We want to add a table-top charcoal grill to our outdoor cooking range: a miniature kamado, egg-shaped, with a hinged domed lid. It is for one or two people cooking on a balcony, terrace or campsite table, and we expect to sell 10,000 a year.

1. Closed, it must fit a shelf space 270 mm wide, 270 mm deep and 310 mm high, handles included. Without charcoal it must weigh no more than 4 kg.
2. The cooking surface must be round, at least 100 mm across, and carry 0.8 kg of food.
3. It must burn ordinary charcoal and cook with air at up to 300 °C under the lid. The cook must be able to choose between direct and indirect heat, and to read the temperature with the lid shut.
4. The cook sets the heat by hand, with one air control below the fire and one above the food. Each must stay where it is left, also when the lid is opened. Closing both must put the fire out.
5. The lid must open by at least 80° and stay open by itself without tipping the grill. Lifting it must take no more than 10 N at its handle.
6. Two side handles must carry the grill. Together they must take 80 N, which allows for a jolt, without a lasting bend.
7. A bare hand must be able to use the lid handle during cooking. Other hot parts may need a glove. The grill will stand on a heatproof table.
8. The user must be able to clear the ash without tools.
9. Light rain must not run in through the top air outlet.

## Design

**What the brief fixes**

The hard limits are 4 kg, a 270 mm square and 300 °C under the lid. The main load cases are:
- Carrying: 80 N over two handles. I design for 48 N on each.
- Food: 0.8 kg, about 8 N, resting on at least two grate rods.
- Open lid: its weight hangs behind the feet.

**Keeping the fire away from the shell**

1. *Thin metal shells around a ceramic firebox.* A glazed ceramic shell is the obvious choice. At this size it has about 115,000 mm² of wall. At 10 mm thick and 2.3 g/cm³ that is 2.6 kg. Firebox and fire ring add 0.92 kg and the steel cradle about 0.62 kg, so it passes 4 kg before bands and handles. A single metal shell holding the coals is lighter, but coals at 500 °C or more would lie against it, and the paint outside is good for only 300 °C. I choose A380 aluminium with 3 mm general walls and a loose cordierite-mullite firebox inside the base.

2. *Air gaps as insulation.* The firebox rim has a radius of 72.3 mm in a 75.5 mm bore, a gap of about 3 mm. A firebox fired 1% large uses 0.7 mm of it. Lower down the gap is far wider, except at the ash sill by the door. In the dome, a 0.38 mm stainless liner hangs 8.5 mm inside the crown. The gap narrows to about 1 mm at the skirt's free lower edge.

**Getting air through the coals**

3. *Draft door.* A curved slide uncovers a 20 × 22 mm window, about 430 mm² with its rounded corners. It turns through 22°, or 28 mm along the wall. It is 301 spring strip, rolled tighter than its track, so friction holds it. A hinged flap would swing out and need its own catch.

4. *Firebox mouth.* A 32 × 20 mm mouth faces the window. Three unevenly spaced keys on the base floor let the firebox seat one way only, so the two always line up. The ash floor is level with the window's lower edge, so ash can be raked straight out.

5. *Top vent.* Four 7.5 mm ports in a turning cap meet four in a fixed sleeve: 4 × 44 = 177 mm² open, shut after an eighth of a turn. A spring pulls the cap onto a thrust washer. At 1.86 N/mm and 5 mm of compression it gives 9 N, which keeps both the setting and the cap when the lid opens. A loose cap held by its weight could slide off. A disc overhangs the ports against rain.

**Direct and indirect heat**

6. *Grates.* Charcoal lies on a cast-iron grate. Above it, a removable stainless deflector rests on three arms. The 114 mm cooking grate lies on a fire ring, or 14 mm lower with the ring out. Its rods are 2.5 mm wire at 12.5 mm pitch. With 4 N at the middle of a 110 mm span, the stress is 110 N·mm / 1.53 mm³ = 72 MPa. Even at 500 °C, soft 304 yields only at about 90 MPa.

**Holding hot shells without drilling their ribs**

7. *Clamped bands.* Hinge and lid handle could be screwed to the shells, but heat would pass straight into the handle. Instead, a steel band lies between two ribs on each shell, over glass-fibre felt squeezed from 2 to 1.5 mm. If the band stayed cold and the shell warmed by 260 K, to the cautious 280 °C given below, the shell would grow 80 × 0.000021 × 260 = 0.44 mm in radius. The felt must take that up and spring back, which heating a banded shell must show. The screw pulls the band's ears hard onto a 5 mm spacer, so the squeeze doesn't depend on feel.

**A lid that stays up**

8. *Past its balance, onto a stop.* The lid weighs about 10 N, with its centre about 90 mm in front of the pivot. The grip is about 200 mm in front, so lifting takes 10 × 90 / 200 = 4.5 N. That needs no counterspring. At 91° two heels on the upper hinge half meet the lower half, and the lid's own weight holds it there.

9. *Tipping.* The open lid's centre lies about 45 mm behind the rear feet: 10 × 45 = 450 N·mm. The other 26 N acts 78 mm in front of them: about 2,000 N·mm. On its four feet alone the grill would stand, but a backward push of about 4.2 N on the raised grip, 377 mm up, would tip it with live coals inside. So each rear leg has an outrigger, a strap that bears on the table up to 147 mm behind the grill's centre. About these tips the weights hold with 26 × 147 + 10 × 24 = 4,060 N·mm, enough for a push of about 10 N, as much as the brief allows for lifting. The outriggers clear the table by 1 mm, so that the four feet decide how the grill stands; a push leans it back that far first. With all 36 N on the two tips, a bar takes 18 × 88 = 1,580 N·mm at the base's edge. Its full section there has 15.6 mm³, giving 101 MPa against 235 MPa yield.

**Carrying from underneath**

10. *Cradle.* Handles on the lower band would hang the grill from felt and ribs. I bolt them to a ring on four legs, and the legs carry two crossed bars under the base. No carrying load reaches the hinge. With 24 N at a bar's end and the base's edge 40 mm inboard, the moment is 960 N·mm. The section at the centre hole has 10.8 mm³, giving 89 MPa against 235 MPa yield.

**Making it at 10,000 a year**

- Base and dome: die cast in A380, then drilled and painted outside. The bores taper for the plug, and side slides release the 1 mm decorative dimples.
- Vent collar and cap: die cast; running faces machined and ports drilled.
- Dome liner: drawn, trimmed and pierced. Its skirt opens downward.
- Bands, cradle, brackets and hinge halves: pierced strip or sheet, bent or rolled, then powder coated. Legs, outriggers, bars, brackets and ring share 2.28 mm stock.
- Draft frame, slide and deflector: stamped stainless.
- Charcoal grate: sand cast, with draft on rim and holes.
- Cooking grate: stainless wire, resistance welded.
- Pivot rivets: cold headed. Vent spring: coiled from stainless wire. Grips: routed bamboo.
- Bought: firebox, fire ring, gaskets, felt, thermometer (0 to 400 °C) and fasteners.

**Order of assembly**

1. Weld the leg frames with their outriggers, the hinge halves, band studs and cooking grate; coat the carbon steel.
2. Cross the leg frames, then bolt on the ring and side handles.
3. Fit the lower band, rim gasket and draft door to the base.
4. Lower the base through the ring and fit the centre screw.
5. Put in firebox, charcoal grate, deflector, fire ring and cooking grate.
6. Build the dome: band, gaskets, vent, thermometer, liner and handle. The liner follows the thermometer because it covers the stem's nut; its slot passes up over the slanted stem.
7. Set the dome on and fit the pivot rivets.

**Check against the brief**

1. Size: met, 229 × 265 × 279.5 mm in a space of 270 × 270 × 310 mm. Mass: my own aim was 3.2 kg, but the pieces add up to an estimated 3.7 kg. That is 0.3 kg under the limit, too little to call met on an estimate: to be weighed, and if it is over, the shells or the firebox must get lighter.
2. Cooking surface: met, 114 mm against 100 mm. Food load: met, 72 MPa in a rod against about 90 MPa hot.
3. Direct and indirect heat and the temperature dial: met, with the deflector out or in and a dial that reads to 400 °C. Cooking at 300 °C on ordinary charcoal: to be tested. Paint and gasket silicone are good for only 300 °C where they sit, and one cautious estimate puts a gasket bond at 280 °C, so the test must measure both.
4. Controls that stay put: to be tested. Putting the fire out: to be tested. The shut cap still leaks through its 0.3 mm running gap, about 30 mm², and the slide seals only by overlapping metal.
5. Opening: met, 91° against 80°. Staying open without tipping: met by the sum above. With the outriggers it takes a backward push of about 10 N on the raised grip to tip the grill; before release a push test must confirm the stance. Lifting: about 4.5 N by estimate, to be measured. The upper band would yield from about 21 N at the grip.
6. Carrying: met by calculation at 96 N in total; the highest stress worked out for it is 89 MPa, in the bars, which yield at 235 MPa.
7. Bare hand on the lid handle: to be tested. Estimates put its strap near 55 °C, but a cautious one puts a side grip at 114 °C. That needs a glove, which the brief allows there; the same cautious estimate must still be made for the lid grip.
8. Ash: to be tested. It lifts out by hand with the cold firebox, which has no handles of its own; with a poker it can also be raked out at the door. A poker is a tool, so if bare fingers can't lift the firebox, its rim needs finger notches.
9. Rain: to be tested.

The shells' ribs are about 8 mm thick beside 3 mm walls and may be porous inside, so nothing is drilled there.

design.py (build123d, millimetres) builds the pieces and their assembly, and ends with product, the parts list, where each made piece names the folder of its shop programs. Its other words: bodies: what moves as one, the first standing still; joins: how the copies of a body hold; joints: a tree, each at 0 in the pose drawn; holds_by: the pair that keeps a setting, or hand, or load; stops: copies that meet at the end of a range; springs: their two ends; order: each copy with the way it comes from, and how far; show: about six seconds of the product at work; carries: the load of its use; yearly: how many are made in a year; spec: the ratings, loads, sizes and flows of such a product. Part 1 of 2:

FILE: design.py
from math import acos, asin, cos, degrees, radians, sin, sqrt, tan

from build123d import *


WALL, NECK_WALL, ROOT_ROUND = 3, 4, 0.6
BASE_Z, JOINT_Z = 27, 156.5  # underside of the base; plane in which the gaskets meet
BASE_R, TAPER, BASE_ROUND, SHOULDER_R = 69.2, 6, 5, 78.8
WAIST_Z, WAIST_TOP = 88, 109  # upright behind the cradle ring, clear of its screw heads
GROOVE_R, RIB_R, RIB_H, RIB_BLEND, RIM_R = 80, 83.2, 12, 5, 81
BORE_R, BORE_DRAFT = 75.5, 1  # at the rims
LUG_R, LUG_L, LUG_W, LUG_H, LUG_PLAY = 45, 12, 3, 2, 0.6  # under the floor: they straddle a bar and keep the door in front
KEY_ANGLES, KEY_L, KEY_W, KEY_H, KEY_PLAY = (90, 190, 350), 16, 3, 4, 1  # on the floor: they centre the firebox, which seats one way only
GASKET_W, GASKET_T, GASKET_R = 6, 3.3, 81.7
STRANDS, STRAND_SLANT, STRAND_GAP = 144, 55, 0.4  # the weave is drawn on the outer face only, without its butt joint
GASKET_FREE = 4  # hollow and soft: the lid's weight squeezes it by a sixth
BAND_W, BAND_T, GROOVE_W = 12.5, 1.52, 13.5
LOWER_BAND_Z, UPPER_BAND_Z = 136.5, 179
BASE_RIM_Z, DOME_RIM_Z = JOINT_Z - GASKET_T, JOINT_Z + GASKET_T
CROWN_X, CROWN_Z, CROWN_R = 7.5, 175.5, 75.5  # centre and radius of the dome's arc
NECK_R = 18.8
DIMPLE_L, DIMPLE_W, DIMPLE_DEPTH = 12, 7, 1
DIMPLE_SLANTS = (35, -50, 80, -15, 55, -75, 10)
BASE_ROWS, BASE_DIMPLES = range(42, 91, 12), 30
DOME_ROWS = ((66, 34), (56, 32), (46, 28), (36, 22), (26, 18), (16, 12))  # degrees from the top, dimples in the row
PANEL_ANGLE, PANEL_ROWS = 36, 2  # plain field on the front of the dome

# Dome liner: screwed to the foot of the flue, its skirt free to grow
LINER_T, LINER_GAP, LINER_TOP, LINER_BEND, SKIRT_ANGLE, SKIRT_Z = 0.38, 8.5, 237, 6, 81, 161.5
BOSS_R, BOSS_D, BOSS_H, BOSS_ANGLES, PILOT_D, PILOT_DEPTH = 21.5, 7, 10.5, (90, 210, 330), 2.3, 8
STEM_SLOT_W, STEM_SLOT_FROM, STEM_SLOT_TO = 7, 25.5, 38.5

# Bands: the screw draws the ears hard onto a spacer. The squeezed felt sets the grip, takes up the hot shell's growth and keeps its heat from the handle
FELT_W, FELT_T, FELT_SQUEEZE, SPACER_D = 12, 2, 0.5, 8
FELT_R = GROOVE_R - FELT_T + FELT_SQUEEZE
EAR_ANGLE, EAR_TIP, EAR_SCREW_R, EAR_GAP = 25, 98.5, 92, 5
BAND_R = GROOVE_R + BAND_T
BAND_BEND, CORNER = 2.5, 3

# Hinge: the lid swings past its balance onto a stop; the pivot lies above the joint, so that the open lid overhangs little
HINGE_T, HINGE_BEND, HINGE_W, HINGE_H = 2.28, 2.5, 80, 12
PIVOT_Y, PIVOT_Z, PIVOT_D, PIVOT_HOLE, EYE_R, HINGE_PLAY = 92, 171, 5, 5.3, 7, 0.4
TAIL_D, TAIL_HOLE, RIVET_HEAD_D, SET_HEAD_D, RIVET_HEAD_H = 3.5, 3.7, 8.5, 5.5, 1.8
LID_OPEN, HEEL_DROP, HEEL_W = 91, 36, 9

# Cradle
STRAP_W, STRAP_T, STRAP_BEND = 18, 2.28, 2.5
RING_R, RING_Z = 81.5, 104
LEG_R, KNEE_Z, HIP_Z, TOE_R, TOE_ANGLE = 106.5, 48, 94, 38, 55
LEG_ANGLES = (45, 135, 225, 315)
OUTRIGGER_END, OUTRIGGER_BEND, OUTRIGGER_Y, OUTRIGGER_LIFT = 6, 12, 150, 1  # they keep the grill from tipping when the open lid is pushed, and clear the table so that four feet bear
JOGGLE_R, JOGGLE_ANGLE = 11, 30  # the lower bar dips under the upper one
BAR_L = 2 * (LEG_R - STRAP_T)
BAR_Z = BASE_Z - STRAP_T

# Handles
BRACKET_W, BRACKET_T, BRACKET_BEND = 12, 2.28, 2
BRACKET_REACH, BRACKET_SPAN, BRACKET_TOE = 108, 54, 10
LID_STUD_ANGLE, SIDE_SCREW_ANGLE = 25, 28
LID_HOLE, LID_SLOT = 7, 3.5  # lets the bracket slip over its two splayed studs
GRIP_L, GRIP_W, GRIP_T, GRIP_CORNER, GRIP_BEVEL = 49, 20, 9.5, 3.5, 2
GRIP_GROOVE_W, GRIP_GROOVE, GRIP_PITCH, GRIP_SINK_D, GRIP_SINK = 12.6, 3.5, 24, 6.2, 1

# Draft door: angles about its own axis, which leans with the wall
DOOR_Z, DOOR_R, DOOR_H, DOOR_T, DOOR_ANGLE = 52, 73, 37, 0.61, 41.5
RAIL_ANGLE, RAIL_W, RAIL_GAP, DOOR_CORNER, DOOR_SCREW_ANGLE = 30, 7.5, 0.8, 4, 34.5
WINDOW_FROM, WINDOW_TO, WINDOW_H = -25, -8.5, 22
SLIDE_FROM, SLIDE_TO, SLIDE_H, SLIDE_T = -26.5, 5.5, 35, 0.46
TAB_H, TAB_L, TAB_ANGLE, TAB_BEND, TAB_ROOT = 14, 10, 20, 2, 1.3  # low enough to pass the cradle ring
SLIDE_SHUT, SLIDE_OPEN = -4, 18

# Top vent: heights above the collar's lower edge
VENT_Z = 251.5
COLLAR_R, COLLAR_H, VENT_WALL = 23.3, 13, 2.6
SLEEVE_R, SLEEVE_TOP, SLEEVE_ROOF, VENT_PLAY = 17.2, 24.5, 2, 0.3  # the drum runs clear of the sleeve, with room for tar
HUB_BORE, SPIGOT_D, SPIGOT_Z, SPIGOT_THREAD, THRUST_T = 8.4, 8, 15, 8, 0.5
SPRING_D, SPRING_WIRE, SPRING_COILS, SPRING_FREE = 11, 0.9, 3, 12.5  # pulls the cap onto its thrust washer with 9 N
DRUM_R, DRUM_Z, DISC_R, DISC_Z, DISC_T, CAP_TOP, CAP_FLAT_R = 20, 13.5, 25.5, 24, 2, 28, 16
PORT_D, PORT_Z, PORTS, PORT_ANGLE = 7.5, 18.5, 4, 20
OUTER_DRAFT, INNER_DRAFT, VENT_ROUND, SLEEVE_EDGE = 1.5, 3, 0.8, 0.5
TAPE_Z, TAPE_W, TAPE_T = 1, 8, 2  # squeezed by a third between neck and collar
PAD_W, COLLAR_SCREW_Z = 9, 5  # a screw at the back holds the collar to a pad on the neck, between the tape's ends
NECK_H = COLLAR_H - VENT_WALL
ROOF_Z, CAP_FLOOR = SLEEVE_TOP - SLEEVE_ROOF, SLEEVE_TOP + THRUST_T

# Thermometer, bought as a unit
GAUGE_TILT, GAUGE_D, GAUGE_H, DIAL_D, DIAL_Z = 29, 43, 12, 36, 7
BEZEL_H, CUP_D, GLASS_CROWN = 4.5, 39, 2
STEM_D, STEM_L, STEM_THREAD, STEM_HOLE = 5, 40, 14, 6  # M5 stem
POINTER_REST, POINTER_SWEEP = 202, 224

# Firebox, fire ring and grates
FIRE_GAP, FIRE_TOP, FIRE_RIM_H, FIRE_RIM_SLOPE = 3.2, 151, 7, 3  # the rim stands above the grate and all but fills the base
FOOT_R, FOOT_W, FOOT_H, ASH_Z, BELLY_R, BELLY_Z, FLARE_R, FLARE_Z = 50, 7, 5, 41, 53, 92, 66, 124
PIT_R, HEARTH_R, HEARTH_Z, BOWL_R, BOWL_Z, LEDGE_R, SEAT_R, SEAT_Z = 38, 44, 66, 47, 108, 53, 59.5, 128
MOUTH_W, MOUTH_H, SILL_W, AIR_HOLE_D, AIR_HOLE_Z, AIR_HOLES = 32, 20, 22, 8, 82, 6
FIRE_RING_R, FIRE_RING_W, FIRE_RING_H = 58, 7, 14
COAL_GRATE_D, COAL_GRATE_T, COAL_HOLE_D, COAL_DRAFT, COAL_RINGS = 85, 4, 10, 3, ((0, 1), (16, 6), (32, 12))
DEFLECTOR_D, DEFLECTOR_T, ARM_R, ARM_W, ARMS = 76, 1.21, 51.5, 12, 3
GRATE_D, RIM_WIRE, ROD_WIRE, ROD_PITCH, RODS = 114, 3, 2.5, 12.5, 8
FLOOR_Z = BASE_Z + WALL
GRATE_Z = SEAT_Z + FIRE_RING_H

# Fasteners: ISO 273 clearance holes, ISO 7089 washers, DIN 127 spring washers, ISO 13918 studs
M3_HOLE, M4_HOLE, M5_HOLE, M4_CORE, STUD_D, STUD_L = 3.4, 4.5, 5.5, 3.3, 5, 10
WASHER_T, PENNY_T, M3_LOCK_T, M4_LOCK_T, M5_LOCK_T = 1, 1.2, 0.8, 0.9, 1.2

UP, DOWN = (Align.CENTER, Align.CENTER, Align.MIN), (Align.CENTER, Align.CENTER, Align.MAX)


def polar(r, angle):
    return Vector(r * cos(radians(angle)), r * sin(radians(angle)))


def slope(angle):
    return tan(radians(angle))


def radial(angle, r, z=0):
    """A place r from the upright axis whose z points outward and whose x is level."""
    return Rot(Z=angle) * Pos(r, 0, z) * Rot(Y=90) * Rot(Z=90)


def seated(r, d):
    """How far out a flat face of diameter d lies when it bears on a hollow of radius r."""
    return sqrt(r**2 - d**2 / 4)


def wall_r(z):
    return BASE_R + (z - BASE_Z) * slope(TAPER)


def collar_bore(z):
    return COLLAR_R - VENT_WALL - z * slope(INNER_DRAFT)


def crown(angle, depth=0):
    """The point of the dome's section that lies so many degrees from the top."""
    return Vector(CROWN_X, CROWN_Z) + polar(CROWN_R - depth, 90 - angle)


def on_crown(turn, angle):
    return Rot(Z=turn) * Pos(crown(angle).X, 0, crown(angle).Y) * Rot(Y=angle) * Rot(Z=90)


def through(part, thickness):
    """The edges that run through a strap at its two ends."""
    return part.edges().filter_by(GeomType.LINE).filter_by(lambda e: abs(e.length - thickness) < 1e-4)


DOOR = Pos(0, -wall_r(DOOR_Z), DOOR_Z) * Rot(X=TAPER) * Pos(0, wall_r(DOOR_Z) / cos(radians(TAPER)), 0) * Rot(Z=-90)
DOOR_SCREWS = [DOOR * radial(side * DOOR_SCREW_ANGLE, DOOR_R) for side in (-1, 1)]
GAUGE = on_crown(-90, GAUGE_TILT)
VENT = Pos(Z=VENT_Z) * Rot(Z=-90)
COLLAR_SCREW = radial(180, COLLAR_R - COLLAR_SCREW_Z * slope(OUTER_DRAFT), COLLAR_SCREW_Z)
NECK_THREAD = VENT * radial(180, collar_bore(COLLAR_SCREW_Z), COLLAR_SCREW_Z)
RING_SCREW_ANGLES = (*LEG_ANGLES, *(a + side * SIDE_SCREW_ANGLE for a in (0, 180) for side in (-1, 1)))
LID_STUD_ANGLES = (-90 - LID_STUD_ANGLE, -90 + LID_STUD_ANGLE)
WINDOW_ANGLE = (WINDOW_FROM + WINDOW_TO) / 2
BOSSES = [Pos(polar(BOSS_R, angle)) * Pos(Z=LINER_TOP) for angle in BOSS_ANGLES]
FLUE_R = NECK_R - NECK_WALL + (VENT_Z + NECK_H - LINER_TOP) * slope(INNER_DRAFT)


def dimples(places):
    """Shallow oval dents, as if pressed by the rim of a wheel, each slanted another way."""
    across, along = ((size**2 / 4 + DIMPLE_DEPTH**2) / (2 * DIMPLE_DEPTH) for size in (DIMPLE_W, DIMPLE_L))
    with BuildPart(mode=Mode.PRIVATE) as dent:
        with BuildSketch():
            with Locations((along - across, 0)):
                Circle(across)
        revolve(axis=Axis.Y, revolution_arc=60)
    tool = Pos(Z=along - DIMPLE_DEPTH) * Rot(Y=60) * dent.part
    return [place * Rot(Z=DIMPLE_SLANTS[k % len(DIMPLE_SLANTS)]) * tool for k, place in enumerate(places)]


def door_span(angle):
    return DOOR_R * sin(radians(angle))


def window(margin=0):
    left, right = door_span(WINDOW_FROM), door_span(WINDOW_TO)
    with BuildSketch() as opening:
        with Locations(((left + right) / 2, 0)):
            RectangleRounded(right - left + 2 * margin, WINDOW_H + 2 * margin, CORNER + margin)
    return opening.sketch


def groove(z):
    """Corners (r, z) of the seat for a band and its felt, from below."""
    floor = FELT_W / 2 + 0.3
    return (GROOVE_R, z - GROOVE_W / 2), (FELT_R, z - floor), (FELT_R, z + floor), (GROOVE_R, z + GROOVE_W / 2)


def base_shell():
    low, high = LOWER_BAND_Z - GROOVE_W / 2, LOWER_BAND_Z + GROOVE_W / 2
    shoulder, waist = low - RIB_H, wall_r(WAIST_Z)
    with BuildPart() as base:
        with BuildSketch(Plane.XZ) as section:
            with BuildLine():
                Polyline((0, BASE_Z), (BASE_R, BASE_Z), (waist, WAIST_Z), (waist, WAIST_TOP), (SHOULDER_R, shoulder))
                ThreePointArc((SHOULDER_R, shoulder), (RIB_R, low - RIB_H / 2), (GROOVE_R, low))
                Polyline(*groove(LOWER_BAND_Z))
                ThreePointArc((GROOVE_R, high), (RIB_R, (high + BASE_RIM_Z) / 2), (RIM_R, BASE_RIM_Z))
                Polyline((RIM_R, BASE_RIM_Z), (BORE_R, BASE_RIM_Z), (BORE_R - (BASE_RIM_Z - low) * slope(BORE_DRAFT), low - RIB_H / 2), (waist - WALL + 0.4, WAIST_TOP), (waist - WALL, WAIST_Z),
                         (wall_r(FLOOR_Z) - WALL, FLOOR_Z), (0, FLOOR_Z), (0, BASE_Z))
            make_face()
            fillet(section.vertices().sort_by_distance((BASE_R, BASE_Z))[0], BASE_ROUND)
            fillet(section.vertices().sort_by_distance((BASE_R - WALL, FLOOR_Z))[0], BASE_ROUND - WALL)
            fillet(section.vertices().filter_by(lambda v: abs(v.X - FELT_R) < 1e-6), ROOT_ROUND)
        revolve(axis=Axis.Z)
        with BuildSketch(Plane.XY.offset(FLOOR_Z)):
            with Locations(*[Rot(Z=angle) * Pos(FOOT_R - FOOT_W / 2) for angle in KEY_ANGLES]):
                SlotOverall(KEY_L, KEY_W)
        extrude(amount=KEY_H, taper=2 * INNER_DRAFT)
        fillet(base.edges(Select.LAST).group_by(Axis.Z)[0], ROOT_ROUND)
        with BuildSketch(Plane.XY.offset(BASE_Z).rotated((0, 0, LEG_ANGLES[0]))):
            with GridLocations(2 * LUG_R, STRAP_W + 2 * LUG_PLAY + LUG_W, 2, 2):
                SlotOverall(LUG_L, LUG_W)
        extrude(amount=-LUG_H, taper=2 * INNER_DRAFT)
        fillet(base.edges(Select.LAST).group_by(Axis.Z)[-1], ROOT_ROUND)
    return base.part


def base_casting():
    with BuildPart() as base:
        add(base_shell())
        places = []
        for row, z in enumerate(BASE_ROWS):
            for k in range(BASE_DIMPLES):
                turn = (k + row % 2 / 2) * 360 / BASE_DIMPLES
                if z - DIMPLE_W > DOOR_Z + DOOR_H / 2 or abs(turn - 270) > DOOR_ANGLE + 5:
                    places.append(radial(turn, wall_r(z), z) * Rot(X=TAPER))
        add(dimples(places), mode=Mode.SUBTRACT)
        with BuildPart() as seat:  # the door's bed
            with BuildSketch(Plane.XZ):
                with Locations((0, DOOR_Z + 0.5)):
                    RectangleRounded(2 * door_span(DOOR_ANGLE) - 2, DOOR_H - 4, DOOR_CORNER)
            extrude(amount=RIB_R)
            with Locations(DOOR):
                Cylinder(DOOR_R, 2 * DOOR_H, mode=Mode.INTERSECT)
                Cylinder(DOOR_R - WALL + 1, 2 * DOOR_H, mode=Mode.SUBTRACT)
        with BuildSketch(Plane.XZ.offset(DOOR_R + 2)):
            with Locations((0, DOOR_Z)):
                add(window(margin=1))
        extrude(amount=-6 * WALL, taper=INNER_DRAFT, mode=Mode.SUBTRACT)
    return base.part


def make_base():
    with BuildPart() as base:
        add(base_casting())
        with Locations(*DOOR_SCREWS, Pos(Z=FLOOR_Z)):
            Cylinder(M5_HOLE / 2, 4 * WALL, mode=Mode.SUBTRACT)
    return base.part


def dome_casting():
    low, high = UPPER_BAND_Z - GROOVE_W / 2, UPPER_BAND_Z + GROOVE_W / 2
    brow = degrees(acos((high + RIB_H + 1 - CROWN_Z) / CROWN_R))
    top = degrees(asin((NECK_R + NECK_H * slope(INNER_DRAFT) - CROWN_X) / CROWN_R))
    root = crown(top + 1, WALL)
    with BuildPart() as dome:
        with BuildSketch(Plane.XZ) as section:
            with BuildLine():
                ThreePointArc((RIM_R, DOME_RIM_Z), (RIB_R, (DOME_RIM_Z + low) / 2), (GROOVE_R, low))
                Polyline(*groove(UPPER_BAND_Z))
                ThreePointArc((GROOVE_R, high), (RIB_R, high + RIB_H / 2), crown(brow))
                ThreePointArc(crown(brow), crown(45), crown(top))
                Polyline(crown(top), (NECK_R, VENT_Z + NECK_H), (NECK_R - NECK_WALL, VENT_Z + NECK_H), (FLUE_R, LINER_TOP), (FLUE_R + WALL, LINER_TOP), root)
                ThreePointArc(root, crown(45, WALL), crown(brow - 4, WALL))
                Polyline(crown(brow - 4, WALL), (BORE_R - (high - DOME_RIM_Z) * slope(BORE_DRAFT), high), (BORE_R, DOME_RIM_Z), (RIM_R, DOME_RIM_Z))
            make_face()
            fillet([section.vertices().sort_by_distance(p)[0] for p in (crown(top), root)], 1.5)
            fillet(section.vertices().sort_by_distance(crown(brow))[0], RIB_BLEND)
            fillet(section.vertices().filter_by(lambda v: abs(v.X - FELT_R) < 1e-6), ROOT_ROUND)
        revolve(axis=Axis.Z)
        with BuildSketch(Plane.XY.offset(VENT_Z - WALL)):
            Circle(collar_bore(-WALL))
            with Locations((0, NECK_R + WALL / 2)):
                Rectangle(PAD_W, 2 * WALL, mode=Mode.INTERSECT)
        extrude(amount=WALL + TAPE_Z + TAPE_W, taper=INNER_DRAFT)
        with Locations(*BOSSES):
            Cone(BOSS_D / 2, BOSS_D / 2 + BOSS_H * slope(INNER_DRAFT), BOSS_H, align=UP)
        places = []
        for row, (angle, count) in enumerate(DOME_ROWS):
            for k in range(count):
                turn = (k + row % 2 / 2) * 360 / count
                place = on_crown(turn - 90, angle)
                plain = row < PANEL_ROWS and min(turn, 360 - turn) < PANEL_ANGLE
                if not plain and (place.position - GAUGE.position).length > GAUGE_D / 3:
                    places.append(place)
        add(dimples(places), mode=Mode.SUBTRACT)
    return dome.part


def make_dome():
    with BuildPart() as dome:
        add(dome_casting())
        with Locations(GAUGE):
            Cylinder(STEM_HOLE / 2, 4 * WALL, mode=Mode.SUBTRACT)
        with Locations(NECK_THREAD):
            Cylinder(4 / 2, 4 * NECK_WALL, mode=Mode.SUBTRACT)  # M4
        with Locations(*BOSSES):
            Cylinder(PILOT_D / 2, PILOT_DEPTH, align=UP, mode=Mode.SUBTRACT)
    return dome.part


def liner_form(inset, bottom):
    """The solid under the liner's outer face, moved inward by inset: a flat top, an arc that follows the dome, and a tangent skirt."""
    depth, top = WALL + LINER_GAP + inset, LINER_TOP - inset
    edge, knee = crown(degrees(acos((top - CROWN_Z) / (CROWN_R - depth))), depth), crown(SKIRT_ANGLE, depth)
    with BuildPart() as form:
        with BuildSketch(Plane.XZ) as section:
            with BuildLine():
                Polyline(knee, (knee.X + (knee.Y - bottom) / slope(SKIRT_ANGLE), bottom), (0, bottom), (0, top), edge)
                ThreePointArc(edge, crown(45, depth), knee)
            make_face()
            fillet(section.vertices().sort_by_distance(edge)[0], LINER_BEND - inset)
        revolve(axis=Axis.Z)
    return form.part


def make_dome_liner():
    """Goes straight up into the dome; a slot passes the thermometer's slanted stem."""
    with BuildPart() as liner:
        add(liner_form(0, SKIRT_Z))
        add(liner_form(LINER_T, SKIRT_Z - 1), mode=Mode.SUBTRACT)
        with BuildSketch(Plane.XY.offset(SKIRT_Z)):
            Circle(FLUE_R)
            with Locations(*[polar(BOSS_R, angle) for angle in BOSS_ANGLES]):
                Circle(M3_HOLE / 2)
            SlotCenterPoint((0, -(STEM_SLOT_FROM + STEM_SLOT_TO) / 2), (0, -STEM_SLOT_TO), STEM_SLOT_W)
        extrude(amount=LINER_TOP - SKIRT_Z, mode=Mode.SUBTRACT)
    return liner.part


def make_rim_gasket():
    with BuildPart() as gasket:
        with BuildSketch(Plane.XZ):
            with Locations((GASKET_R - GASKET_W / 2, GASKET_T / 2)):
                RectangleRounded(GASKET_W, GASKET_FREE, 1.9)
        revolve(axis=Axis.Z)
        with Locations(*[radial(k * 360 / STRANDS, GASKET_R, GASKET_T / 2) * Rot(Z=STRAND_SLANT) for k in range(STRANDS)]):
            Box(STRAND_GAP, GASKET_W, 2 * STRAND_GAP, mode=Mode.SUBTRACT)
    return gasket.part


def make_band_liner():
    """Laid in the groove and trapped there by the band; drawn as thick as it is sold."""
    with BuildPart() as felt:
        Cylinder(FELT_R + FELT_T, FELT_W)
        Hole(FELT_R)
    return felt.part


def make_band():
    """A hoop whose two ears point along x."""
    with BuildPart() as hoop:
        with BuildSketch() as section:
            Circle(BAND_R)
            Rectangle(EAR_TIP, EAR_GAP + 2 * BAND_T, align=(Align.MIN, Align.CENTER))
            fillet(section.vertices().filter_by_position(Axis.X, GROOVE_R, BAND_R), BAND_BEND)
            with BuildSketch(mode=Mode.SUBTRACT) as inside:
                Circle(GROOVE_R)
                Rectangle(EAR_TIP, EAR_GAP, align=(Align.MIN, Align.CENTER))
                fillet(inside.vertices().filter_by_position(Axis.X, GROOVE_R - 1, GROOVE_R), BAND_BEND + BAND_T)
        extrude(amount=BAND_W / 2, both=True)
        fillet(through(hoop, BAND_T), CORNER)
        with Locations(Pos(EAR_SCREW_R) * Rot(X=90)):
            Hole(M4_HOLE / 2)
    return hoop.part


UPPER_HINGE_W = HINGE_W - 2 * (HINGE_T + WASHER_T + HINGE_PLAY)

def cheek_outline(band_z, heel):
    """Corners (y, z, radius) of a cheek about the pivot, from the web's edge nearer the joint round to the other."""
    way, web = (1 if band_z > PIVOT_Z else -1), abs(band_z - PIVOT_Z)
    near, far = web - HINGE_H / 2, web + HINGE_H / 2
    corners = [(-EYE_R, near, 2), (-EYE_R, -EYE_R, EYE_R - 1)]
    if heel:
        face = seated(BAND_R + HINGE_T, UPPER_HINGE_W - 2 * HINGE_T) - PIVOT_Y  # the heel lies on the lower half's web when the lid is open
        toe, tip = (Vector(face, -drop).rotate(Axis.Z, LID_OPEN) for drop in (HEEL_DROP - HEEL_W, HEEL_DROP))
        corners += [(toe.X - HEEL_W, -EYE_R, 2), (toe.X, toe.Y, 2), (tip.X, tip.Y, 2), (tip.X, 0, EYE_R)]
    else:
        corners += [(EYE_R, -EYE_R, EYE_R - 1), (EYE_R, near, EYE_R)]
    return [(y, way * z, r) for y, z, r in [*corners, (-EYE_R / 2, far, EYE_R)]]

def hinge_half(width, band_z, hole, heel):
    """A channel about the pivot: its web is rolled to a band and welded on, and its cheeks reach past the rib."""
    outline = cheek_outline(band_z, heel)
    with BuildPart() as half:
        with BuildSketch() as plan:
            Rectangle(width, PIVOT_Y)
            with Locations((0, -PIVOT_Y)):
                Circle(BAND_R, mode=Mode.SUBTRACT)
            fillet(plan.vertices().group_by(Axis.Y)[0], HINGE_BEND + HINGE_T)
            with BuildSketch(mode=Mode.SUBTRACT) as inside:
                Rectangle(width - 2 * HINGE_T, PIVOT_Y)
                with Locations((0, -PIVOT_Y)):
                    Circle(BAND_R + HINGE_T, mode=Mode.SUBTRACT)
                fillet(inside.vertices().group_by(Axis.Y)[0], HINGE_BEND)
        extrude(amount=width, both=True)
        with BuildSketch(Plane.YZ) as side:
            Polygon(*[c[:2] for c in outline], (-PIVOT_Y, outline[-1][1]), (-PIVOT_Y, outline[0][1]), align=None)
            for y, z, r in outline:
                fillet(side.vertices().sort_by_distance((y, z))[0], r)
            Circle(hole / 2, mode=Mode.SUBTRACT)
        extrude(amount=width, both=True, mode=Mode.INTERSECT)
    return half.part


def make_lower_hinge():
    return hinge_half(HINGE_W, LOWER_BAND_Z, PIVOT_HOLE, heel=False)


def make_upper_hinge():
    return hinge_half(UPPER_HINGE_W, UPPER_BAND_Z, TAIL_HOLE, heel=True)


SHOULDER_L = HINGE_T + WASHER_T + 2 * HINGE_PLAY


def rivet_profile(tail):
    """Head and shoulder (r, z), then the corners of the tail."""
    return [(0, RIVET_HEAD_H), (RIVET_HEAD_D / 2 - 0.6, RIVET_HEAD_H), (RIVET_HEAD_D / 2, RIVET_HEAD_H - 0.6), (RIVET_HEAD_D / 2, 0), (PIVOT_D / 2, 0),
            (PIVOT_D / 2, -SHOULDER_L), (TAIL_D / 2, -SHOULDER_L), *tail, (0, tail[-1][1])]


def rivet(tail):
    with BuildPart() as pin:
        with BuildSketch(Plane.XZ):
            Polygon(*rivet_profile(tail), align=None)
        revolve(axis=Axis.Z)
    return pin.part


def make_pivot_rivet():
    """Set fast in the upper half's cheek; its shoulder turns in the lower half."""
    z = -SHOULDER_L - HINGE_T
    return rivet([(TAIL_D / 2, z), (SET_HEAD_D / 2, z), (SET_HEAD_D / 2, z - RIVET_HEAD_H)])


def leg_line():
    """Middle of the strap (r, z), from the ring down round the foot and up to the bar."""
    mid, top = STRAP_T / 2, BAR_Z - STRAP_T / 2 * cos(radians(TOE_ANGLE))
    return [(RING_R + mid, RING_Z + STRAP_W / 2), (RING_R + mid, HIP_Z), (LEG_R - mid, KNEE_Z), (LEG_R - mid, mid), (TOE_R, mid), (TOE_R - (top - mid) / slope(TOE_ANGLE), top)]


def make_leg():
    with BuildPart() as leg:
        with BuildSketch(Plane.XZ):
            with BuildLine():
                FilletPolyline(*leg_line(), radius=STRAP_BEND + STRAP_T / 2)
            trace(line_width=STRAP_T)
        extrude(amount=STRAP_W / 2, both=True)
        fillet(through(leg, STRAP_T).group_by(Axis.Z)[-1], CORNER)
        with Locations(radial(0, RING_R, RING_Z)):
            Hole(M5_HOLE / 2)
    return leg.part


def make_outrigger():
    """Lies flat on a rear leg, then runs straight back; turned over, it fits the other rear leg."""
    seat, along = polar(LEG_R + STRAP_T / 2, LEG_ANGLES[0]), polar(1, LEG_ANGLES[0] + 90)
    end, corner = seat - along * OUTRIGGER_END, seat + along * OUTRIGGER_BEND
    with BuildPart() as outrigger:
        with BuildSketch():
            with BuildLine():
                FilletPolyline((end.X, end.Y), (corner.X, corner.Y), (corner.X, OUTRIGGER_Y), radius=STRAP_BEND + STRAP_T / 2)
            trace(line_width=STRAP_T)
        extrude(amount=STRAP_W / 2, both=True)
        fillet(through(outrigger, STRAP_T), CORNER)
    return outrigger.part


def make_upper_bar():
    with BuildPart() as bar:
        Box(BAR_L, STRAP_W, STRAP_T, align=UP)
        Hole(M5_HOLE / 2)
    return bar.part


def lower_bar_line():
    half = [(JOGGLE_R, -STRAP_T / 2), (JOGGLE_R + STRAP_T / slope(JOGGLE_ANGLE), STRAP_T / 2), (BAR_L / 2, STRAP_T / 2)]
    return [(-x, z) for x, z in half[::-1]] + half


def make_lower_bar():
    with BuildPart() as bar:
        with BuildSketch(Plane.XZ):
            with BuildLine():
                FilletPolyline(*lower_bar_line(), radius=STRAP_BEND + STRAP_T / 2)
            trace(line_width=STRAP_T)
        extrude(amount=STRAP_W / 2, both=True)
        Hole(M5_HOLE / 2)
    return bar.part


def make_cradle_ring():
    """Butt welded at the back."""
    with BuildPart() as ring:
        with BuildSketch():
            Circle(RING_R)
            Circle(RING_R - STRAP_T, mode=Mode.SUBTRACT)
        extrude(amount=STRAP_W / 2, both=True)
        with Locations(*[radial(angle, RING_R) for angle in RING_SCREW_ANGLES]):
            Cylinder(M5_HOLE / 2, 4 * STRAP_T, mode=Mode.SUBTRACT)
    return ring.part


def bracket_line(seat_r, stud_angle):
    """Middle of a handle's strap, which reaches out along x from two feet that touch the hoop at their studs."""
    stud, along, arm = polar(seat_r + BRACKET_T / 2, stud_angle), polar(1, stud_angle + 90), (BRACKET_SPAN - BRACKET_T) / 2
    half = [Vector(BRACKET_REACH - BRACKET_T / 2, arm), stud + along * ((arm - stud.Y) / along.Y), stud + along * BRACKET_TOE]
    return [(p.X, -p.Y) for p in half[::-1]] + [(p.X, p.Y) for p in half]


def bracket(seat_r, stud_angle, hole, slot):
    with BuildPart() as strap:
        with BuildSketch():
            with BuildLine():
                FilletPolyline(*bracket_line(seat_r, stud_angle), radius=BRACKET_BEND + BRACKET_T / 2)
            trace(line_width=BRACKET_T)
        extrude(amount=BRACKET_W / 2, both=True)
        fillet(through(strap, BRACKET_T), CORNER)
        with BuildSketch(*[radial(side * stud_angle, seat_r) * Pos(side * slot / 2) for side in (-1, 1)]):
            SlotOverall(hole + slot, hole) if slot else Circle(hole / 2)
        extrude(amount=BRACKET_T, mode=Mode.SUBTRACT)
        with Locations(radial(0, BRACKET_REACH)):
            with GridLocations(GRIP_PITCH, 0, 2, 1):
                Cylinder(M3_HOLE / 2, 4 * BRACKET_T, mode=Mode.SUBTRACT)
    return strap.part


def make_lid_bracket():
    return bracket(BAND_R, LID_STUD_ANGLE, LID_HOLE, LID_SLOT)


def make_side_bracket():
    return bracket(RING_R, SIDE_SCREW_ANGLE, M5_HOLE, 0)


def make_grip():
    with BuildPart() as grip:
        with BuildSketch():
            RectangleRounded(GRIP_L, GRIP_W, GRIP_CORNER)
        extrude(amount=GRIP_T)
        chamfer(grip.edges().group_by(Axis.Z)[-1], GRIP_BEVEL)
        Box(GRIP_L, GRIP_GROOVE_W, GRIP_GROOVE, align=UP, mode=Mode.SUBTRACT)
        with Locations((0, 0, GRIP_T)):
            with GridLocations(GRIP_PITCH, 0, 2, 1):
                CounterBoreHole(M3_HOLE / 2, GRIP_SINK_D / 2, GRIP_SINK)
    return grip.part


FOLD_R = RAIL_GAP / 2 + DOOR_T


def draft_plate(rails):
    """A curved plate that faces x, with a window, two screw holes and rails of the given section."""
    with BuildPart() as frame:
        with BuildSketch(Plane.XZ.rotated((0, 0, -45))):
            with Locations((DOOR_R + DOOR_T / 2, 0)):
                Rectangle(DOOR_T, DOOR_H)
        revolve(axis=Axis.Z, revolution_arc=90)
        with BuildSketch(Plane.YZ):
            RectangleRounded(2 * door_span(DOOR_ANGLE), DOOR_H - 2 * FOLD_R, DOOR_CORNER)
            add(window(), mode=Mode.SUBTRACT)
        extrude(amount=RIB_R, mode=Mode.INTERSECT)
        with Locations(radial(DOOR_SCREW_ANGLE, DOOR_R), radial(-DOOR_SCREW_ANGLE, DOOR_R)):
            Cylinder(M5_HOLE / 2, WALL, mode=Mode.SUBTRACT)
        with BuildPart() as edges:
            with BuildSketch(Plane.XZ.rotated((0, 0, -RAIL_ANGLE))):
                add(rails)
                mirror(about=Plane.XZ)
            revolve(axis=Axis.Z, revolution_arc=2 * RAIL_ANGLE)
            fillet(through(edges, DOOR_T).filter_by(lambda e: abs(Vector(e.center().X, e.center().Y)) > DOOR_R + DOOR_T), DOOR_CORNER)
    return frame.part


def rail_section(turn, lip):
    """From the plate's edge round a bend to the end of the lip."""
    with BuildSketch() as section:
        with BuildLine():
            fold = JernArc((DOOR_R + DOOR_T / 2, DOOR_H / 2 - FOLD_R), (0, 1), FOLD_R - DOOR_T / 2, -turn)
            PolarLine(fold @ 1, lip, direction=fold % 1)
        trace(line_width=DOOR_T)
    return section.sketch


def make_draft_frame():
    """Both long edges are folded over the slide."""
    return draft_plate(rail_section(180, RAIL_W - FOLD_R))


SLIDE_R = DOOR_R + DOOR_T + (RAIL_GAP - SLIDE_T) / 2


def make_draft_slide():
    """Spring strip, rolled tighter than its track, so that it presses between plate and rails and stays where it is left."""
    mid = SLIDE_R + SLIDE_T / 2
    with BuildPart() as slide:
        with BuildSketch():
            with BuildLine():
                leaf = CenterArc((0, 0), mid, SLIDE_FROM, SLIDE_TO - SLIDE_FROM)
            trace(line_width=SLIDE_T)
        extrude(amount=SLIDE_H / 2, both=True)
        fillet(through(slide, SLIDE_T), 1)
        with BuildSketch():
            with BuildLine():
                root = PolarLine(leaf @ 1, TAB_ROOT, direction=leaf % 1)
                bend = JernArc(root @ 1, root % 1, TAB_BEND + SLIDE_T / 2, -TAB_ANGLE)
                PolarLine(bend @ 1, TAB_L, direction=bend % 1)
            trace(line_width=SLIDE_T)
        extrude(amount=TAB_H / 2, both=True)
        fillet(through(slide, SLIDE_T).group_by(Axis.Y)[-1], CORNER)
    return slide.part


PORT_PLACES = [radial(PORT_ANGLE + k * 360 / PORTS, SLEEVE_R, PORT_Z) for k in range(PORTS)]


def collar_body(stock=0):
    """stock: what the casting carries on the sleeve, which is turned."""
    shoulder, flue = NECK_H, SLEEVE_R - VENT_WALL
    with BuildPart() as collar:
        with BuildSketch(Plane.XZ) as section:
            Polygon((collar_bore(0), 0), (COLLAR_R, 0), (COLLAR_R - COLLAR_H * slope(OUTER_DRAFT), COLLAR_H), (SLEEVE_R - VENT_PLAY + 2 * stock, COLLAR_H),
                    (SLEEVE_R - VENT_PLAY + stock, SLEEVE_TOP), (0, SLEEVE_TOP), (0, ROOF_Z),
                    (flue - (ROOF_Z - shoulder) * slope(INNER_DRAFT), ROOF_Z), (flue, shoulder), (collar_bore(shoulder), shoulder), align=None)
            fillet([v for v in section.vertices() if abs(v.Y - ROOF_Z) < 0.01 and v.X > 1 or abs(v.Y - shoulder) < 0.01 or abs(v.Y - COLLAR_H) < 0.01 and v.X > COLLAR_R - 1], VENT_ROUND)
            chamfer(section.vertices().group_by(Axis.Y)[-1].sort_by(Axis.X)[-1], SLEEVE_EDGE)
            if stock:
                fillet(section.vertices().sort_by_distance((SLEEVE_R, COLLAR_H))[0], VENT_ROUND)
        revolve(axis=Axis.Z)
    return collar.part


def make_vent_collar():
    with BuildPart() as collar:
        add(collar_body())
        Hole(HUB_BORE / 2, depth=CAP_TOP)
        with Locations(*PORT_PLACES):
            Cylinder(PORT_D / 2, 2 * VENT_WALL + 4, mode=Mode.SUBTRACT)
        with Locations(COLLAR_SCREW):
            Cylinder(M4_HOLE / 2, 4 * VENT_WALL, mode=Mode.SUBTRACT)
    return collar.part


SPIGOT_DRILL = SPIGOT_THREAD + 2


def cap_body(stock=0):
    """stock: what the casting carries in the drum and on the spigot, which are milled."""
    with BuildPart() as cap:
        with BuildSketch(Plane.XZ) as section:
            Polygon((0, SPIGOT_Z - stock), (SPIGOT_D / 2 + stock, SPIGOT_Z - stock), (SPIGOT_D / 2 + 3 * stock, CAP_FLOOR - stock), (SLEEVE_R - 3 * stock, CAP_FLOOR - stock), (SLEEVE_R - stock, DRUM_Z),
                    (DRUM_R - (DISC_Z - DRUM_Z) * slope(OUTER_DRAFT), DRUM_Z), (DRUM_R, DISC_Z), (DISC_R, DISC_Z), (DISC_R - DISC_T * slope(INNER_DRAFT), DISC_Z + DISC_T), (CAP_FLAT_R, CAP_TOP), (0, CAP_TOP), align=None)
            fillet([section.vertices().sort_by_distance(p)[0] for p in ((DRUM_R, DISC_Z), (DISC_R, DISC_Z + DISC_T))], VENT_ROUND)
            if stock:
                fillet([section.vertices().sort_by_distance((r, CAP_FLOOR))[0] for r in (SPIGOT_D / 2, SLEEVE_R)], VENT_ROUND)
        revolve(axis=Axis.Z)
    return cap.part


def make_vent_cap():
    """Turns round the sleeve on a stainless thrust washer; the spring on its spigot keeps the setting, and lets it be lifted to break tar."""
    with BuildPart() as cap:
        add(cap_body())
        with Locations((0, 0, SPIGOT_Z)):
            Cylinder(4 / 2, SPIGOT_THREAD, align=UP, mode=Mode.SUBTRACT)  # M4
            Cylinder(M4_CORE / 2, SPIGOT_DRILL, align=UP, mode=Mode.SUBTRACT)
        with Locations(*PORT_PLACES):
            Cylinder(PORT_D / 2, 2 * VENT_WALL + 4, mode=Mode.SUBTRACT)
    return cap.part


def make_vent_spring():
    with BuildPart() as spring:
        Cylinder(SPRING_D / 2, ROOF_Z - SPIGOT_Z, align=UP)
        Hole(SPRING_D / 2 - SPRING_WIRE)
    return spring.part


def make_neck_gasket():
    with BuildPart() as tape:
        with BuildSketch(Plane.XZ):
            low, high = ((NECK_R + (NECK_H - z) * slope(INNER_DRAFT), z) for z in (TAPE_Z, TAPE_Z + TAPE_W))
            Polygon(low, (low[0] + TAPE_T, low[1]), (high[0] + TAPE_T, high[1]), high, align=None)
        revolve(axis=Axis.Z)
        with Locations(COLLAR_SCREW):
            Box(PAD_W - 1, 2 * TAPE_W, 4 * VENT_WALL, mode=Mode.SUBTRACT)
    return tape.part


def make_thermometer_case():
    r, cup, bezel = GAUGE_D / 2, CUP_D / 2, GAUGE_H - BEZEL_H
    with BuildPart() as case:
        with BuildSketch(Plane.XZ) as section:
            Polygon((0, -STEM_L), (STEM_D / 2 - 0.5, 3 - STEM_L), (STEM_D / 2 - 0.5, -STEM_THREAD), (STEM_D / 2, -STEM_THREAD), (STEM_D / 2, 0), (cup - 4, 0), (cup, 3), (cup, bezel),
                    (r, bezel), (r, GAUGE_H), (DIAL_D / 2 + 0.5, GAUGE_H), (DIAL_D / 2, GAUGE_H - 1), (DIAL_D / 2, DIAL_Z), (0, DIAL_Z), align=None)
            fillet(section.vertices().sort_by_distance((r, GAUGE_H))[0], 2.5)
            fillet([section.vertices().sort_by_distance(p)[0] for p in ((r, bezel), (cup, 3))], 1)
        revolve(axis=Axis.Z)
    return case.part


def make_thermometer_dial():
    with BuildPart() as dial:
        with BuildSketch(Plane.XY.offset(DIAL_Z)):
            Circle(DIAL_D / 2)
            with PolarLocations(12.2, 15, POINTER_REST, -POINTER_SWEEP, endpoint=True):
                Rectangle(2.4, 0.45, mode=Mode.SUBTRACT)
            with PolarLocations(9.3, 9, POINTER_REST, -POINTER_SWEEP, endpoint=True):
                Rectangle(1.8, 0.45, mode=Mode.SUBTRACT)
            Circle(1.3, mode=Mode.SUBTRACT)
        extrude(amount=0.3)
    return dial.part


def make_thermometer_pointer():
    with BuildPart() as pointer:
        with BuildSketch(Plane.XY.offset(DIAL_Z + 1)):
            Polygon((-6, -2), (13.5, -0.3), (13.5, 0.3), (-6, 2), align=None, rotation=POINTER_REST)
            Circle(2.2)
        extrude(amount=0.4)
        with Locations((0, 0, DIAL_Z)):
            Cylinder(1.2, 2.2, align=UP)
    return pointer.part


def make_thermometer_glass():
    with BuildPart() as glass:
        with BuildSketch(Plane.XZ.shift_origin((0, 0, GAUGE_H - 1))):
            with BuildLine():
                face = TangentArc((0, GLASS_CROWN), (DIAL_D / 2, 0), tangent=(1, 0))
                back = TangentArc((0, GLASS_CROWN - 1), (DIAL_D / 2, -1), tangent=(1, 0))
                for end in (0, 1):
                    Line(face @ end, back @ end)
            make_face()
        revolve(axis=Axis.Z)
    return glass.part


def make_firebox():
    """Fired to size by a pottery. Its floor holds the ash off the base, level with the door's sill; its mouth and sill face the window."""
    rim, under = BORE_R - FIRE_GAP, FLOOR_Z + FOOT_H
    outside = [(0, under), (FOOT_R - FOOT_W, under), (FOOT_R - FOOT_W, FLOOR_Z), (FOOT_R, FLOOR_Z), (BELLY_R, BELLY_Z), (FLARE_R, FLARE_Z), (rim, FIRE_TOP - FIRE_RIM_H), (rim, FIRE_TOP)]
    inside = [(SEAT_R, FIRE_TOP - FIRE_RIM_SLOPE), (SEAT_R, SEAT_Z), (LEDGE_R, SEAT_Z), (LEDGE_R, BOWL_Z), (BOWL_R, BOWL_Z), (HEARTH_R, HEARTH_Z), (PIT_R, HEARTH_Z), (PIT_R, ASH_Z), (0, ASH_Z)]
    with BuildPart() as box:
        with BuildSketch(Plane.XZ) as section:
            Polygon(*outside, *inside, align=None)
            fillet([section.vertices().sort_by_distance(p)[0] for p in [*outside[4:], *inside[::2][:-1]]], 1)
        revolve(axis=Axis.Z)
        with BuildSketch(Plane.XY.offset(FLOOR_Z).rotated((0, 0, WINDOW_ANGLE - 90))):
            Circle(wall_r(FLOOR_Z) - WALL - FIRE_GAP)
            Rectangle(rim, SILL_W, align=(Align.MIN, Align.CENTER), mode=Mode.INTERSECT)
            Circle(FOOT_R - 1, mode=Mode.SUBTRACT)
        extrude(amount=ASH_Z - FLOOR_Z)
        with BuildSketch(radial(WINDOW_ANGLE - 90, 0, ASH_Z)) as mouth:
            Rectangle(MOUTH_W, MOUTH_H, align=(Align.CENTER, Align.MIN))
            fillet(mouth.vertices().group_by(Axis.Y)[-1], 4)
        extrude(amount=rim, mode=Mode.SUBTRACT)
        with Locations(*[radial(k * 360 / AIR_HOLES, FOOT_R, AIR_HOLE_Z) for k in range(AIR_HOLES)]):
            Cylinder(AIR_HOLE_D / 2, 3 * FOOT_W, mode=Mode.SUBTRACT)
        with Locations(*[Rot(Z=angle) * Pos(FOOT_R - FOOT_W / 2, 0, FLOOR_Z) for angle in KEY_ANGLES]):
            Box(KEY_L, KEY_W + 2 * KEY_PLAY, FOOT_H, align=UP, mode=Mode.SUBTRACT)
    return box.part


def make_fire_ring():
    """Fired like the firebox. It carries the grate just under the rim; with the ring out, the grate lies on the firebox's seat, nearer the coals."""
    with BuildPart() as ring:
        Cylinder(FIRE_RING_R, FIRE_RING_H, align=UP)
        Hole(FIRE_RING_R - FIRE_RING_W)
        chamfer(ring.edges().filter_by(GeomType.CIRCLE), 0.5)
    return ring.part


def make_charcoal_grate():
    with BuildPart() as grate:
        with BuildSketch():
            Circle(COAL_GRATE_D / 2)
        extrude(amount=COAL_GRATE_T, taper=COAL_DRAFT)
        for r, count in COAL_RINGS:
            with PolarLocations(r, count):
                Cone(COAL_HOLE_D / 2, COAL_HOLE_D / 2 + COAL_GRATE_T * slope(COAL_DRAFT), COAL_GRATE_T, align=UP, mode=Mode.SUBTRACT)
    return grate.part


def deflector_outline():
    """Corners (x, y, radius) of a rounded plate with three arms."""
    arm = [(DEFLECTOR_D / 2, -ARM_W / 2, 2), (ARM_R, -ARM_W / 2, 3), (ARM_R, ARM_W / 2, 3), (DEFLECTOR_D / 2, ARM_W / 2, 2)]
    lobe = [(*tuple(polar(DEFLECTOR_D / 2 / cos(radians(20)), a))[:2], DEFLECTOR_D / 2 - 8) for a in (40, 80)]
    return [(*tuple(Vector(x, y).rotate(Axis.Z, k * 360 / ARMS))[:2], r) for k in range(ARMS) for x, y, r in arm + lobe]


def make_deflector():
    """Lies between fire and food for indirect heat"""
    with BuildPart() as plate:
        with BuildSketch() as face:
            Polygon(*[c[:2] for c in deflector_outline()], align=None)
            for x, y, r in deflector_outline():
                fillet(face.vertices().sort_by_distance((x, y))[0], r)
        extrude(amount=DEFLECTOR_T)
    return plate.part


GRATE_R = (GRATE_D - RIM_WIRE) / 2
ROD_PLACES = [(k + 0.5) * ROD_PITCH for k in range(RODS // 2)]

ROD_LENGTHS = [round(2 * sqrt((GRATE_D / 2) ** 2 - x**2)) - 1 for x in ROD_PLACES]


def make_grate_ring():
    with BuildPart() as ring:
        Torus(GRATE_R, RIM_WIRE / 2)
    return ring.part


def make_grate_rod(k):
    with BuildPart() as rod:
        Cylinder(ROD_WIRE / 2, ROD_LENGTHS[k], rotation=(90, 0, 0))
    return rod.part


def make_pan_screw(d, length, head, height):
    with BuildPart() as screw:
        Cylinder(head / 2, height, align=UP)
        fillet(screw.edges().sort_by(Axis.Z)[-1], 0.6 * height)
        Cylinder(d / 2, length, align=DOWN)
        for turn in (0, 90):
            with BuildSketch(Plane.XZ.rotated((0, 0, turn))):
                Polygon((-d / 2, height), (-d / 8, height / 4), (d / 8, height / 4), (d / 2, height), align=None)
            extrude(amount=d / 10, both=True, mode=Mode.SUBTRACT)
    return screw.part


def make_button_screw(d, length, head, height, key):
    with BuildPart() as screw:
        with BuildSketch(Plane.XZ):
            with BuildLine():
                Polyline((0.7 * key, height), (0, height), (0, -length), (d / 2, -length), (d / 2, 0), (head / 2, 0), (head / 2, 0.25))
                RadiusArc((head / 2, 0.25), (0.7 * key, height), -d)
            make_face()
        revolve(axis=Axis.Z)
        with BuildSketch(Plane.XY.offset(height)):
            RegularPolygon(key / 2, 6, major_radius=False)
        extrude(amount=-0.7 * height, mode=Mode.SUBTRACT)
    return screw.part


def make_nut(d, flats, height, cap=0, thread=0):
    with BuildPart() as nut:
        Cylinder(flats / sqrt(3), height, align=UP)
        chamfer(nut.edges().filter_by(GeomType.CIRCLE), flats / 14)
        with BuildSketch():
            RegularPolygon(flats / 2, 6, major_radius=False)
        extrude(amount=height, mode=Mode.INTERSECT)
        if cap:
            Cylinder(flats / 2 - 0.2, cap, align=UP)
            fillet(nut.edges().sort_by(Axis.Z)[-1], flats / 2 - 0.3)
        Cylinder(d / 2, thread or height, align=UP, mode=Mode.SUBTRACT)
    return nut.part

def make_washer(bore, outside, thickness):
    with BuildPart() as washer:
        Cylinder(outside / 2, thickness, align=UP)
        Hole(bore / 2)
    return washer.part


def make_lock_washer(bore, outside, thickness):
    with BuildPart() as washer:
        add(make_washer(bore, outside, thickness))
        with Locations(Pos(outside / 2) * Rot(X=30)):
            Box(outside / 2, 0.3, 4 * thickness, mode=Mode.SUBTRACT)
    return washer.part


def make_stud():
    with BuildPart() as stud:
        Cylinder(6.5 / 2, 1, align=UP)
        Cylinder(STUD_D / 2, STUD_L, align=UP)
        chamfer(stud.edges().sort_by(Axis.Z)[-1], 0.5)
    return stud.part


FLIP = Rot(X=180)
PIVOT = Pos(0, PIVOT_Y, PIVOT_Z)
BANDS = [Pos(Z=z) * Rot(Z=EAR_ANGLE) for z in (LOWER_BAND_Z, UPPER_BAND_Z)]
EARS = [place * Pos(EAR_SCREW_R) * Rot(X=90) for place in BANDS]
GRIPS = [radial(0, BRACKET_REACH, RING_Z), radial(180, BRACKET_REACH, RING_Z), radial(-90, BRACKET_REACH, UPPER_BAND_Z)]
GRIP_SCREWS = [place * Pos(side * GRIP_PITCH / 2) for place in GRIPS for side in (-1, 1)]
PIVOTS = [PIVOT * radial(angle, HINGE_W / 2 + HINGE_PLAY) for angle in (0, 180)]
CAP_NUTS = [*(radial(a, RING_R + (STRAP_T if a in LEG_ANGLES else BRACKET_T), RING_Z) for a in RING_SCREW_ANGLES),
            *(radial(a, BAND_R + BRACKET_T, UPPER_BAND_Z) for a in LID_STUD_ANGLES), Pos(Z=BAR_Z - STRAP_T) * FLIP]
DOOR_INSIDE = [place * Pos(Z=-WALL - 1) * FLIP for place in DOOR_SCREWS]
GAUGE_INSIDE = GAUGE * Pos(Z=-WALL - 0.2) * FLIP
INSIDE_NUTS = [*DOOR_INSIDE, GAUGE_INSIDE]
BAND_NUTS = [place * FLIP * Pos(Z=EAR_GAP / 2 + BAND_T) for place in EARS]
GRIP_NUTS = [place * Pos(Z=-BRACKET_T) * FLIP for place in GRIP_SCREWS]
VENT_SCREWS = [VENT * Pos(Z=SPIGOT_Z - PENNY_T) * FLIP, VENT * COLLAR_SCREW]
RODS_Z = GRATE_Z + RIM_WIRE + ROD_WIRE / 2

if __name__ == "__main__":
    leg, outrigger, side_bracket, grip, gasket, band, pivot_rivet = make_leg(), make_outrigger(), make_side_bracket(), make_grip(), make_rim_gasket(), make_band(), make_pivot_rivet()
    felt, spacer = make_band_liner(), make_washer(4.3, SPACER_D, EAR_GAP)
    rods = [make_grate_rod(k) for k in range(RODS // 2)]
    cap_nut, washer, m5_nut, m4_nut, m3_nut = make_nut(5, 8, 4, cap=10, thread=6), make_washer(5.3, 10, WASHER_T), make_nut(5, 8, 4.7), make_nut(4, 7, 3.2), make_nut(3, 5.5, 2.4)
    ring_screw, grip_screw, stud = make_button_screw(5, 12, 9.5, 2.75, 3), make_button_screw(3, 12, 5.7, 1.65, 2), make_stud()
    door_screw, band_screw, liner_screw = make_pan_screw(5, 14, 9.5, 3.7), make_pan_screw(4, 14, 8, 3.1), make_pan_screw(2.9, 6.5, 5.5, 2.4)
    m3_lock, m4_lock, m5_lock = make_lock_washer(3.1, 6.2, M3_LOCK_T), make_lock_washer(4.1, 7.6, M4_LOCK_T), make_lock_washer(5.1, 9.2, M5_LOCK_T)
    assembly = Compound(children=[
        Location() * make_base(),  # Base-1
        Location() * make_dome(),  # Dome-1
        Location() * make_dome_liner(),  # Dome liner-1
        *[place * FLIP * Pos(Z=LINER_T) * liner_screw for place in BOSSES],  # Liner screw
        *[Pos(Z=z) * gasket for z in (BASE_RIM_Z, JOINT_Z)],  # Rim gasket
        *[place * felt for place in BANDS],  # Band liner
        *[place * band for place in BANDS],  # Band
        *[place * Pos(Z=-EAR_GAP / 2) * spacer for place in EARS],  # Band spacer
        *[place * Pos(Z=EAR_GAP / 2 + BAND_T) * band_screw for place in EARS],  # Band screw
        *[place * m4_lock for place in BAND_NUTS],  # Band lock washer
        *[place * Pos(Z=M4_LOCK_T) * m4_nut for place in BAND_NUTS],  # Band nut
        PIVOT * make_lower_hinge(),  # Lower hinge-1
        PIVOT * make_upper_hinge(),  # Upper hinge-1
        *[place * pivot_rivet for place in PIVOTS],  # Pivot rivet
        *[place * Pos(Z=-SHOULDER_L) * washer for place in PIVOTS],  # Pivot washer
        *[Rot(Z=angle) * leg for angle in LEG_ANGLES],  # Leg
        *[Pos(Z=OUTRIGGER_LIFT + STRAP_W / 2) * Rot(Y=angle) * outrigger for angle in (0, 180)],  # Outrigger
        Pos(Z=BAR_Z) * Rot(Z=LEG_ANGLES[0]) * make_upper_bar(),  # Upper bar-1
        Pos(Z=BAR_Z) * Rot(Z=LEG_ANGLES[1]) * make_lower_bar(),  # Lower bar-1
        Pos(Z=FLOOR_Z) * washer,  # Floor washer-1
        Pos(Z=FLOOR_Z + WASHER_T) * make_button_screw(5, 16, 9.5, 2.75, 3),  # Centre screw-1
        Pos(Z=RING_Z) * make_cradle_ring(),  # Cradle ring-1
        *[radial(angle, seated(RING_R - STRAP_T, 9.5), RING_Z) * FLIP * ring_screw for angle in RING_SCREW_ANGLES],  # Ring screw
        *[radial(angle, BAND_R, UPPER_BAND_Z) * stud for angle in LID_STUD_ANGLES],  # Band stud
        *[place * washer for place in CAP_NUTS],  # Washer
        *[place * Pos(Z=WASHER_T) * m5_lock for place in [*CAP_NUTS, *INSIDE_NUTS]],  # Lock washer
        *[place * Pos(Z=WASHER_T + M5_LOCK_T) * cap_nut for place in CAP_NUTS],  # Cap nut
        *[Pos(Z=RING_Z) * Rot(Z=angle) * side_bracket for angle in (0, 180)],  # Side bracket
        Pos(Z=UPPER_BAND_Z) * Rot(Z=-90) * make_lid_bracket(),  # Lid bracket-1
        *[place * Pos(Z=-GRIP_GROOVE) * grip for place in GRIPS],  # Grip
        *[place * Pos(Z=GRIP_T - GRIP_GROOVE - GRIP_SINK) * grip_screw for place in GRIP_SCREWS],  # Grip screw
        *[place * m3_lock for place in GRIP_NUTS],  # Grip lock washer
        *[place * Pos(Z=M3_LOCK_T) * m3_nut for place in GRIP_NUTS],  # Grip nut
        DOOR * make_draft_frame(),  # Draft frame-1
        DOOR * make_draft_slide(),  # Draft slide-1
        *[place * Pos(Z=DOOR_T + WASHER_T) * door_screw for place in DOOR_SCREWS],  # Door screw
        *[place * washer for place in [*(p * Pos(Z=DOOR_T) for p in DOOR_SCREWS), *DOOR_INSIDE]],  # Door washer
        *[place * Pos(Z=WASHER_T + M5_LOCK_T) * m5_nut for place in DOOR_INSIDE],  # Door nut
        VENT * make_neck_gasket(),  # Neck gasket-1
        VENT * make_vent_collar(),  # Vent collar-1
        VENT * make_vent_cap(),  # Vent cap-1
        VENT * Pos(Z=SLEEVE_TOP) * make_washer(8.1, 14, THRUST_T),  # Thrust washer-1
        VENT * Pos(Z=SPIGOT_Z) * make_vent_spring(),  # Vent spring-1
        VENT * Pos(Z=SPIGOT_Z) * FLIP * make_washer(4.3, 16, PENNY_T),  # Cap washer-1
        *[place * m4_lock for place in VENT_SCREWS],  # Vent lock washer
        VENT_SCREWS[0] * Pos(Z=M4_LOCK_T) * make_pan_screw(4, 8, 8, 3.1),  # Cap screw-1
        VENT_SCREWS[1] * Pos(Z=M4_LOCK_T) * make_pan_screw(4, 10, 8, 3.1),  # Collar screw-1
        GAUGE * make_thermometer_case(),  # Thermometer case-1
        GAUGE * make_thermometer_dial(),  # Thermometer dial-1
        GAUGE * make_thermometer_pointer(),  # Thermometer pointer-1
        GAUGE * make_thermometer_glass(),  # Thermometer glass-1
        GAUGE_INSIDE * washer,  # Stem washer-1
        GAUGE_INSIDE * Pos(Z=WASHER_T + M5_LOCK_T) * m5_nut,  # Stem nut-1
        Location() * make_firebox(),  # Firebox-1
        Pos(Z=HEARTH_Z) * make_charcoal_grate(),  # Charcoal grate-1
        Pos(Z=BOWL_Z) * Rot(Z=90) * make_deflector(),  # Deflector-1
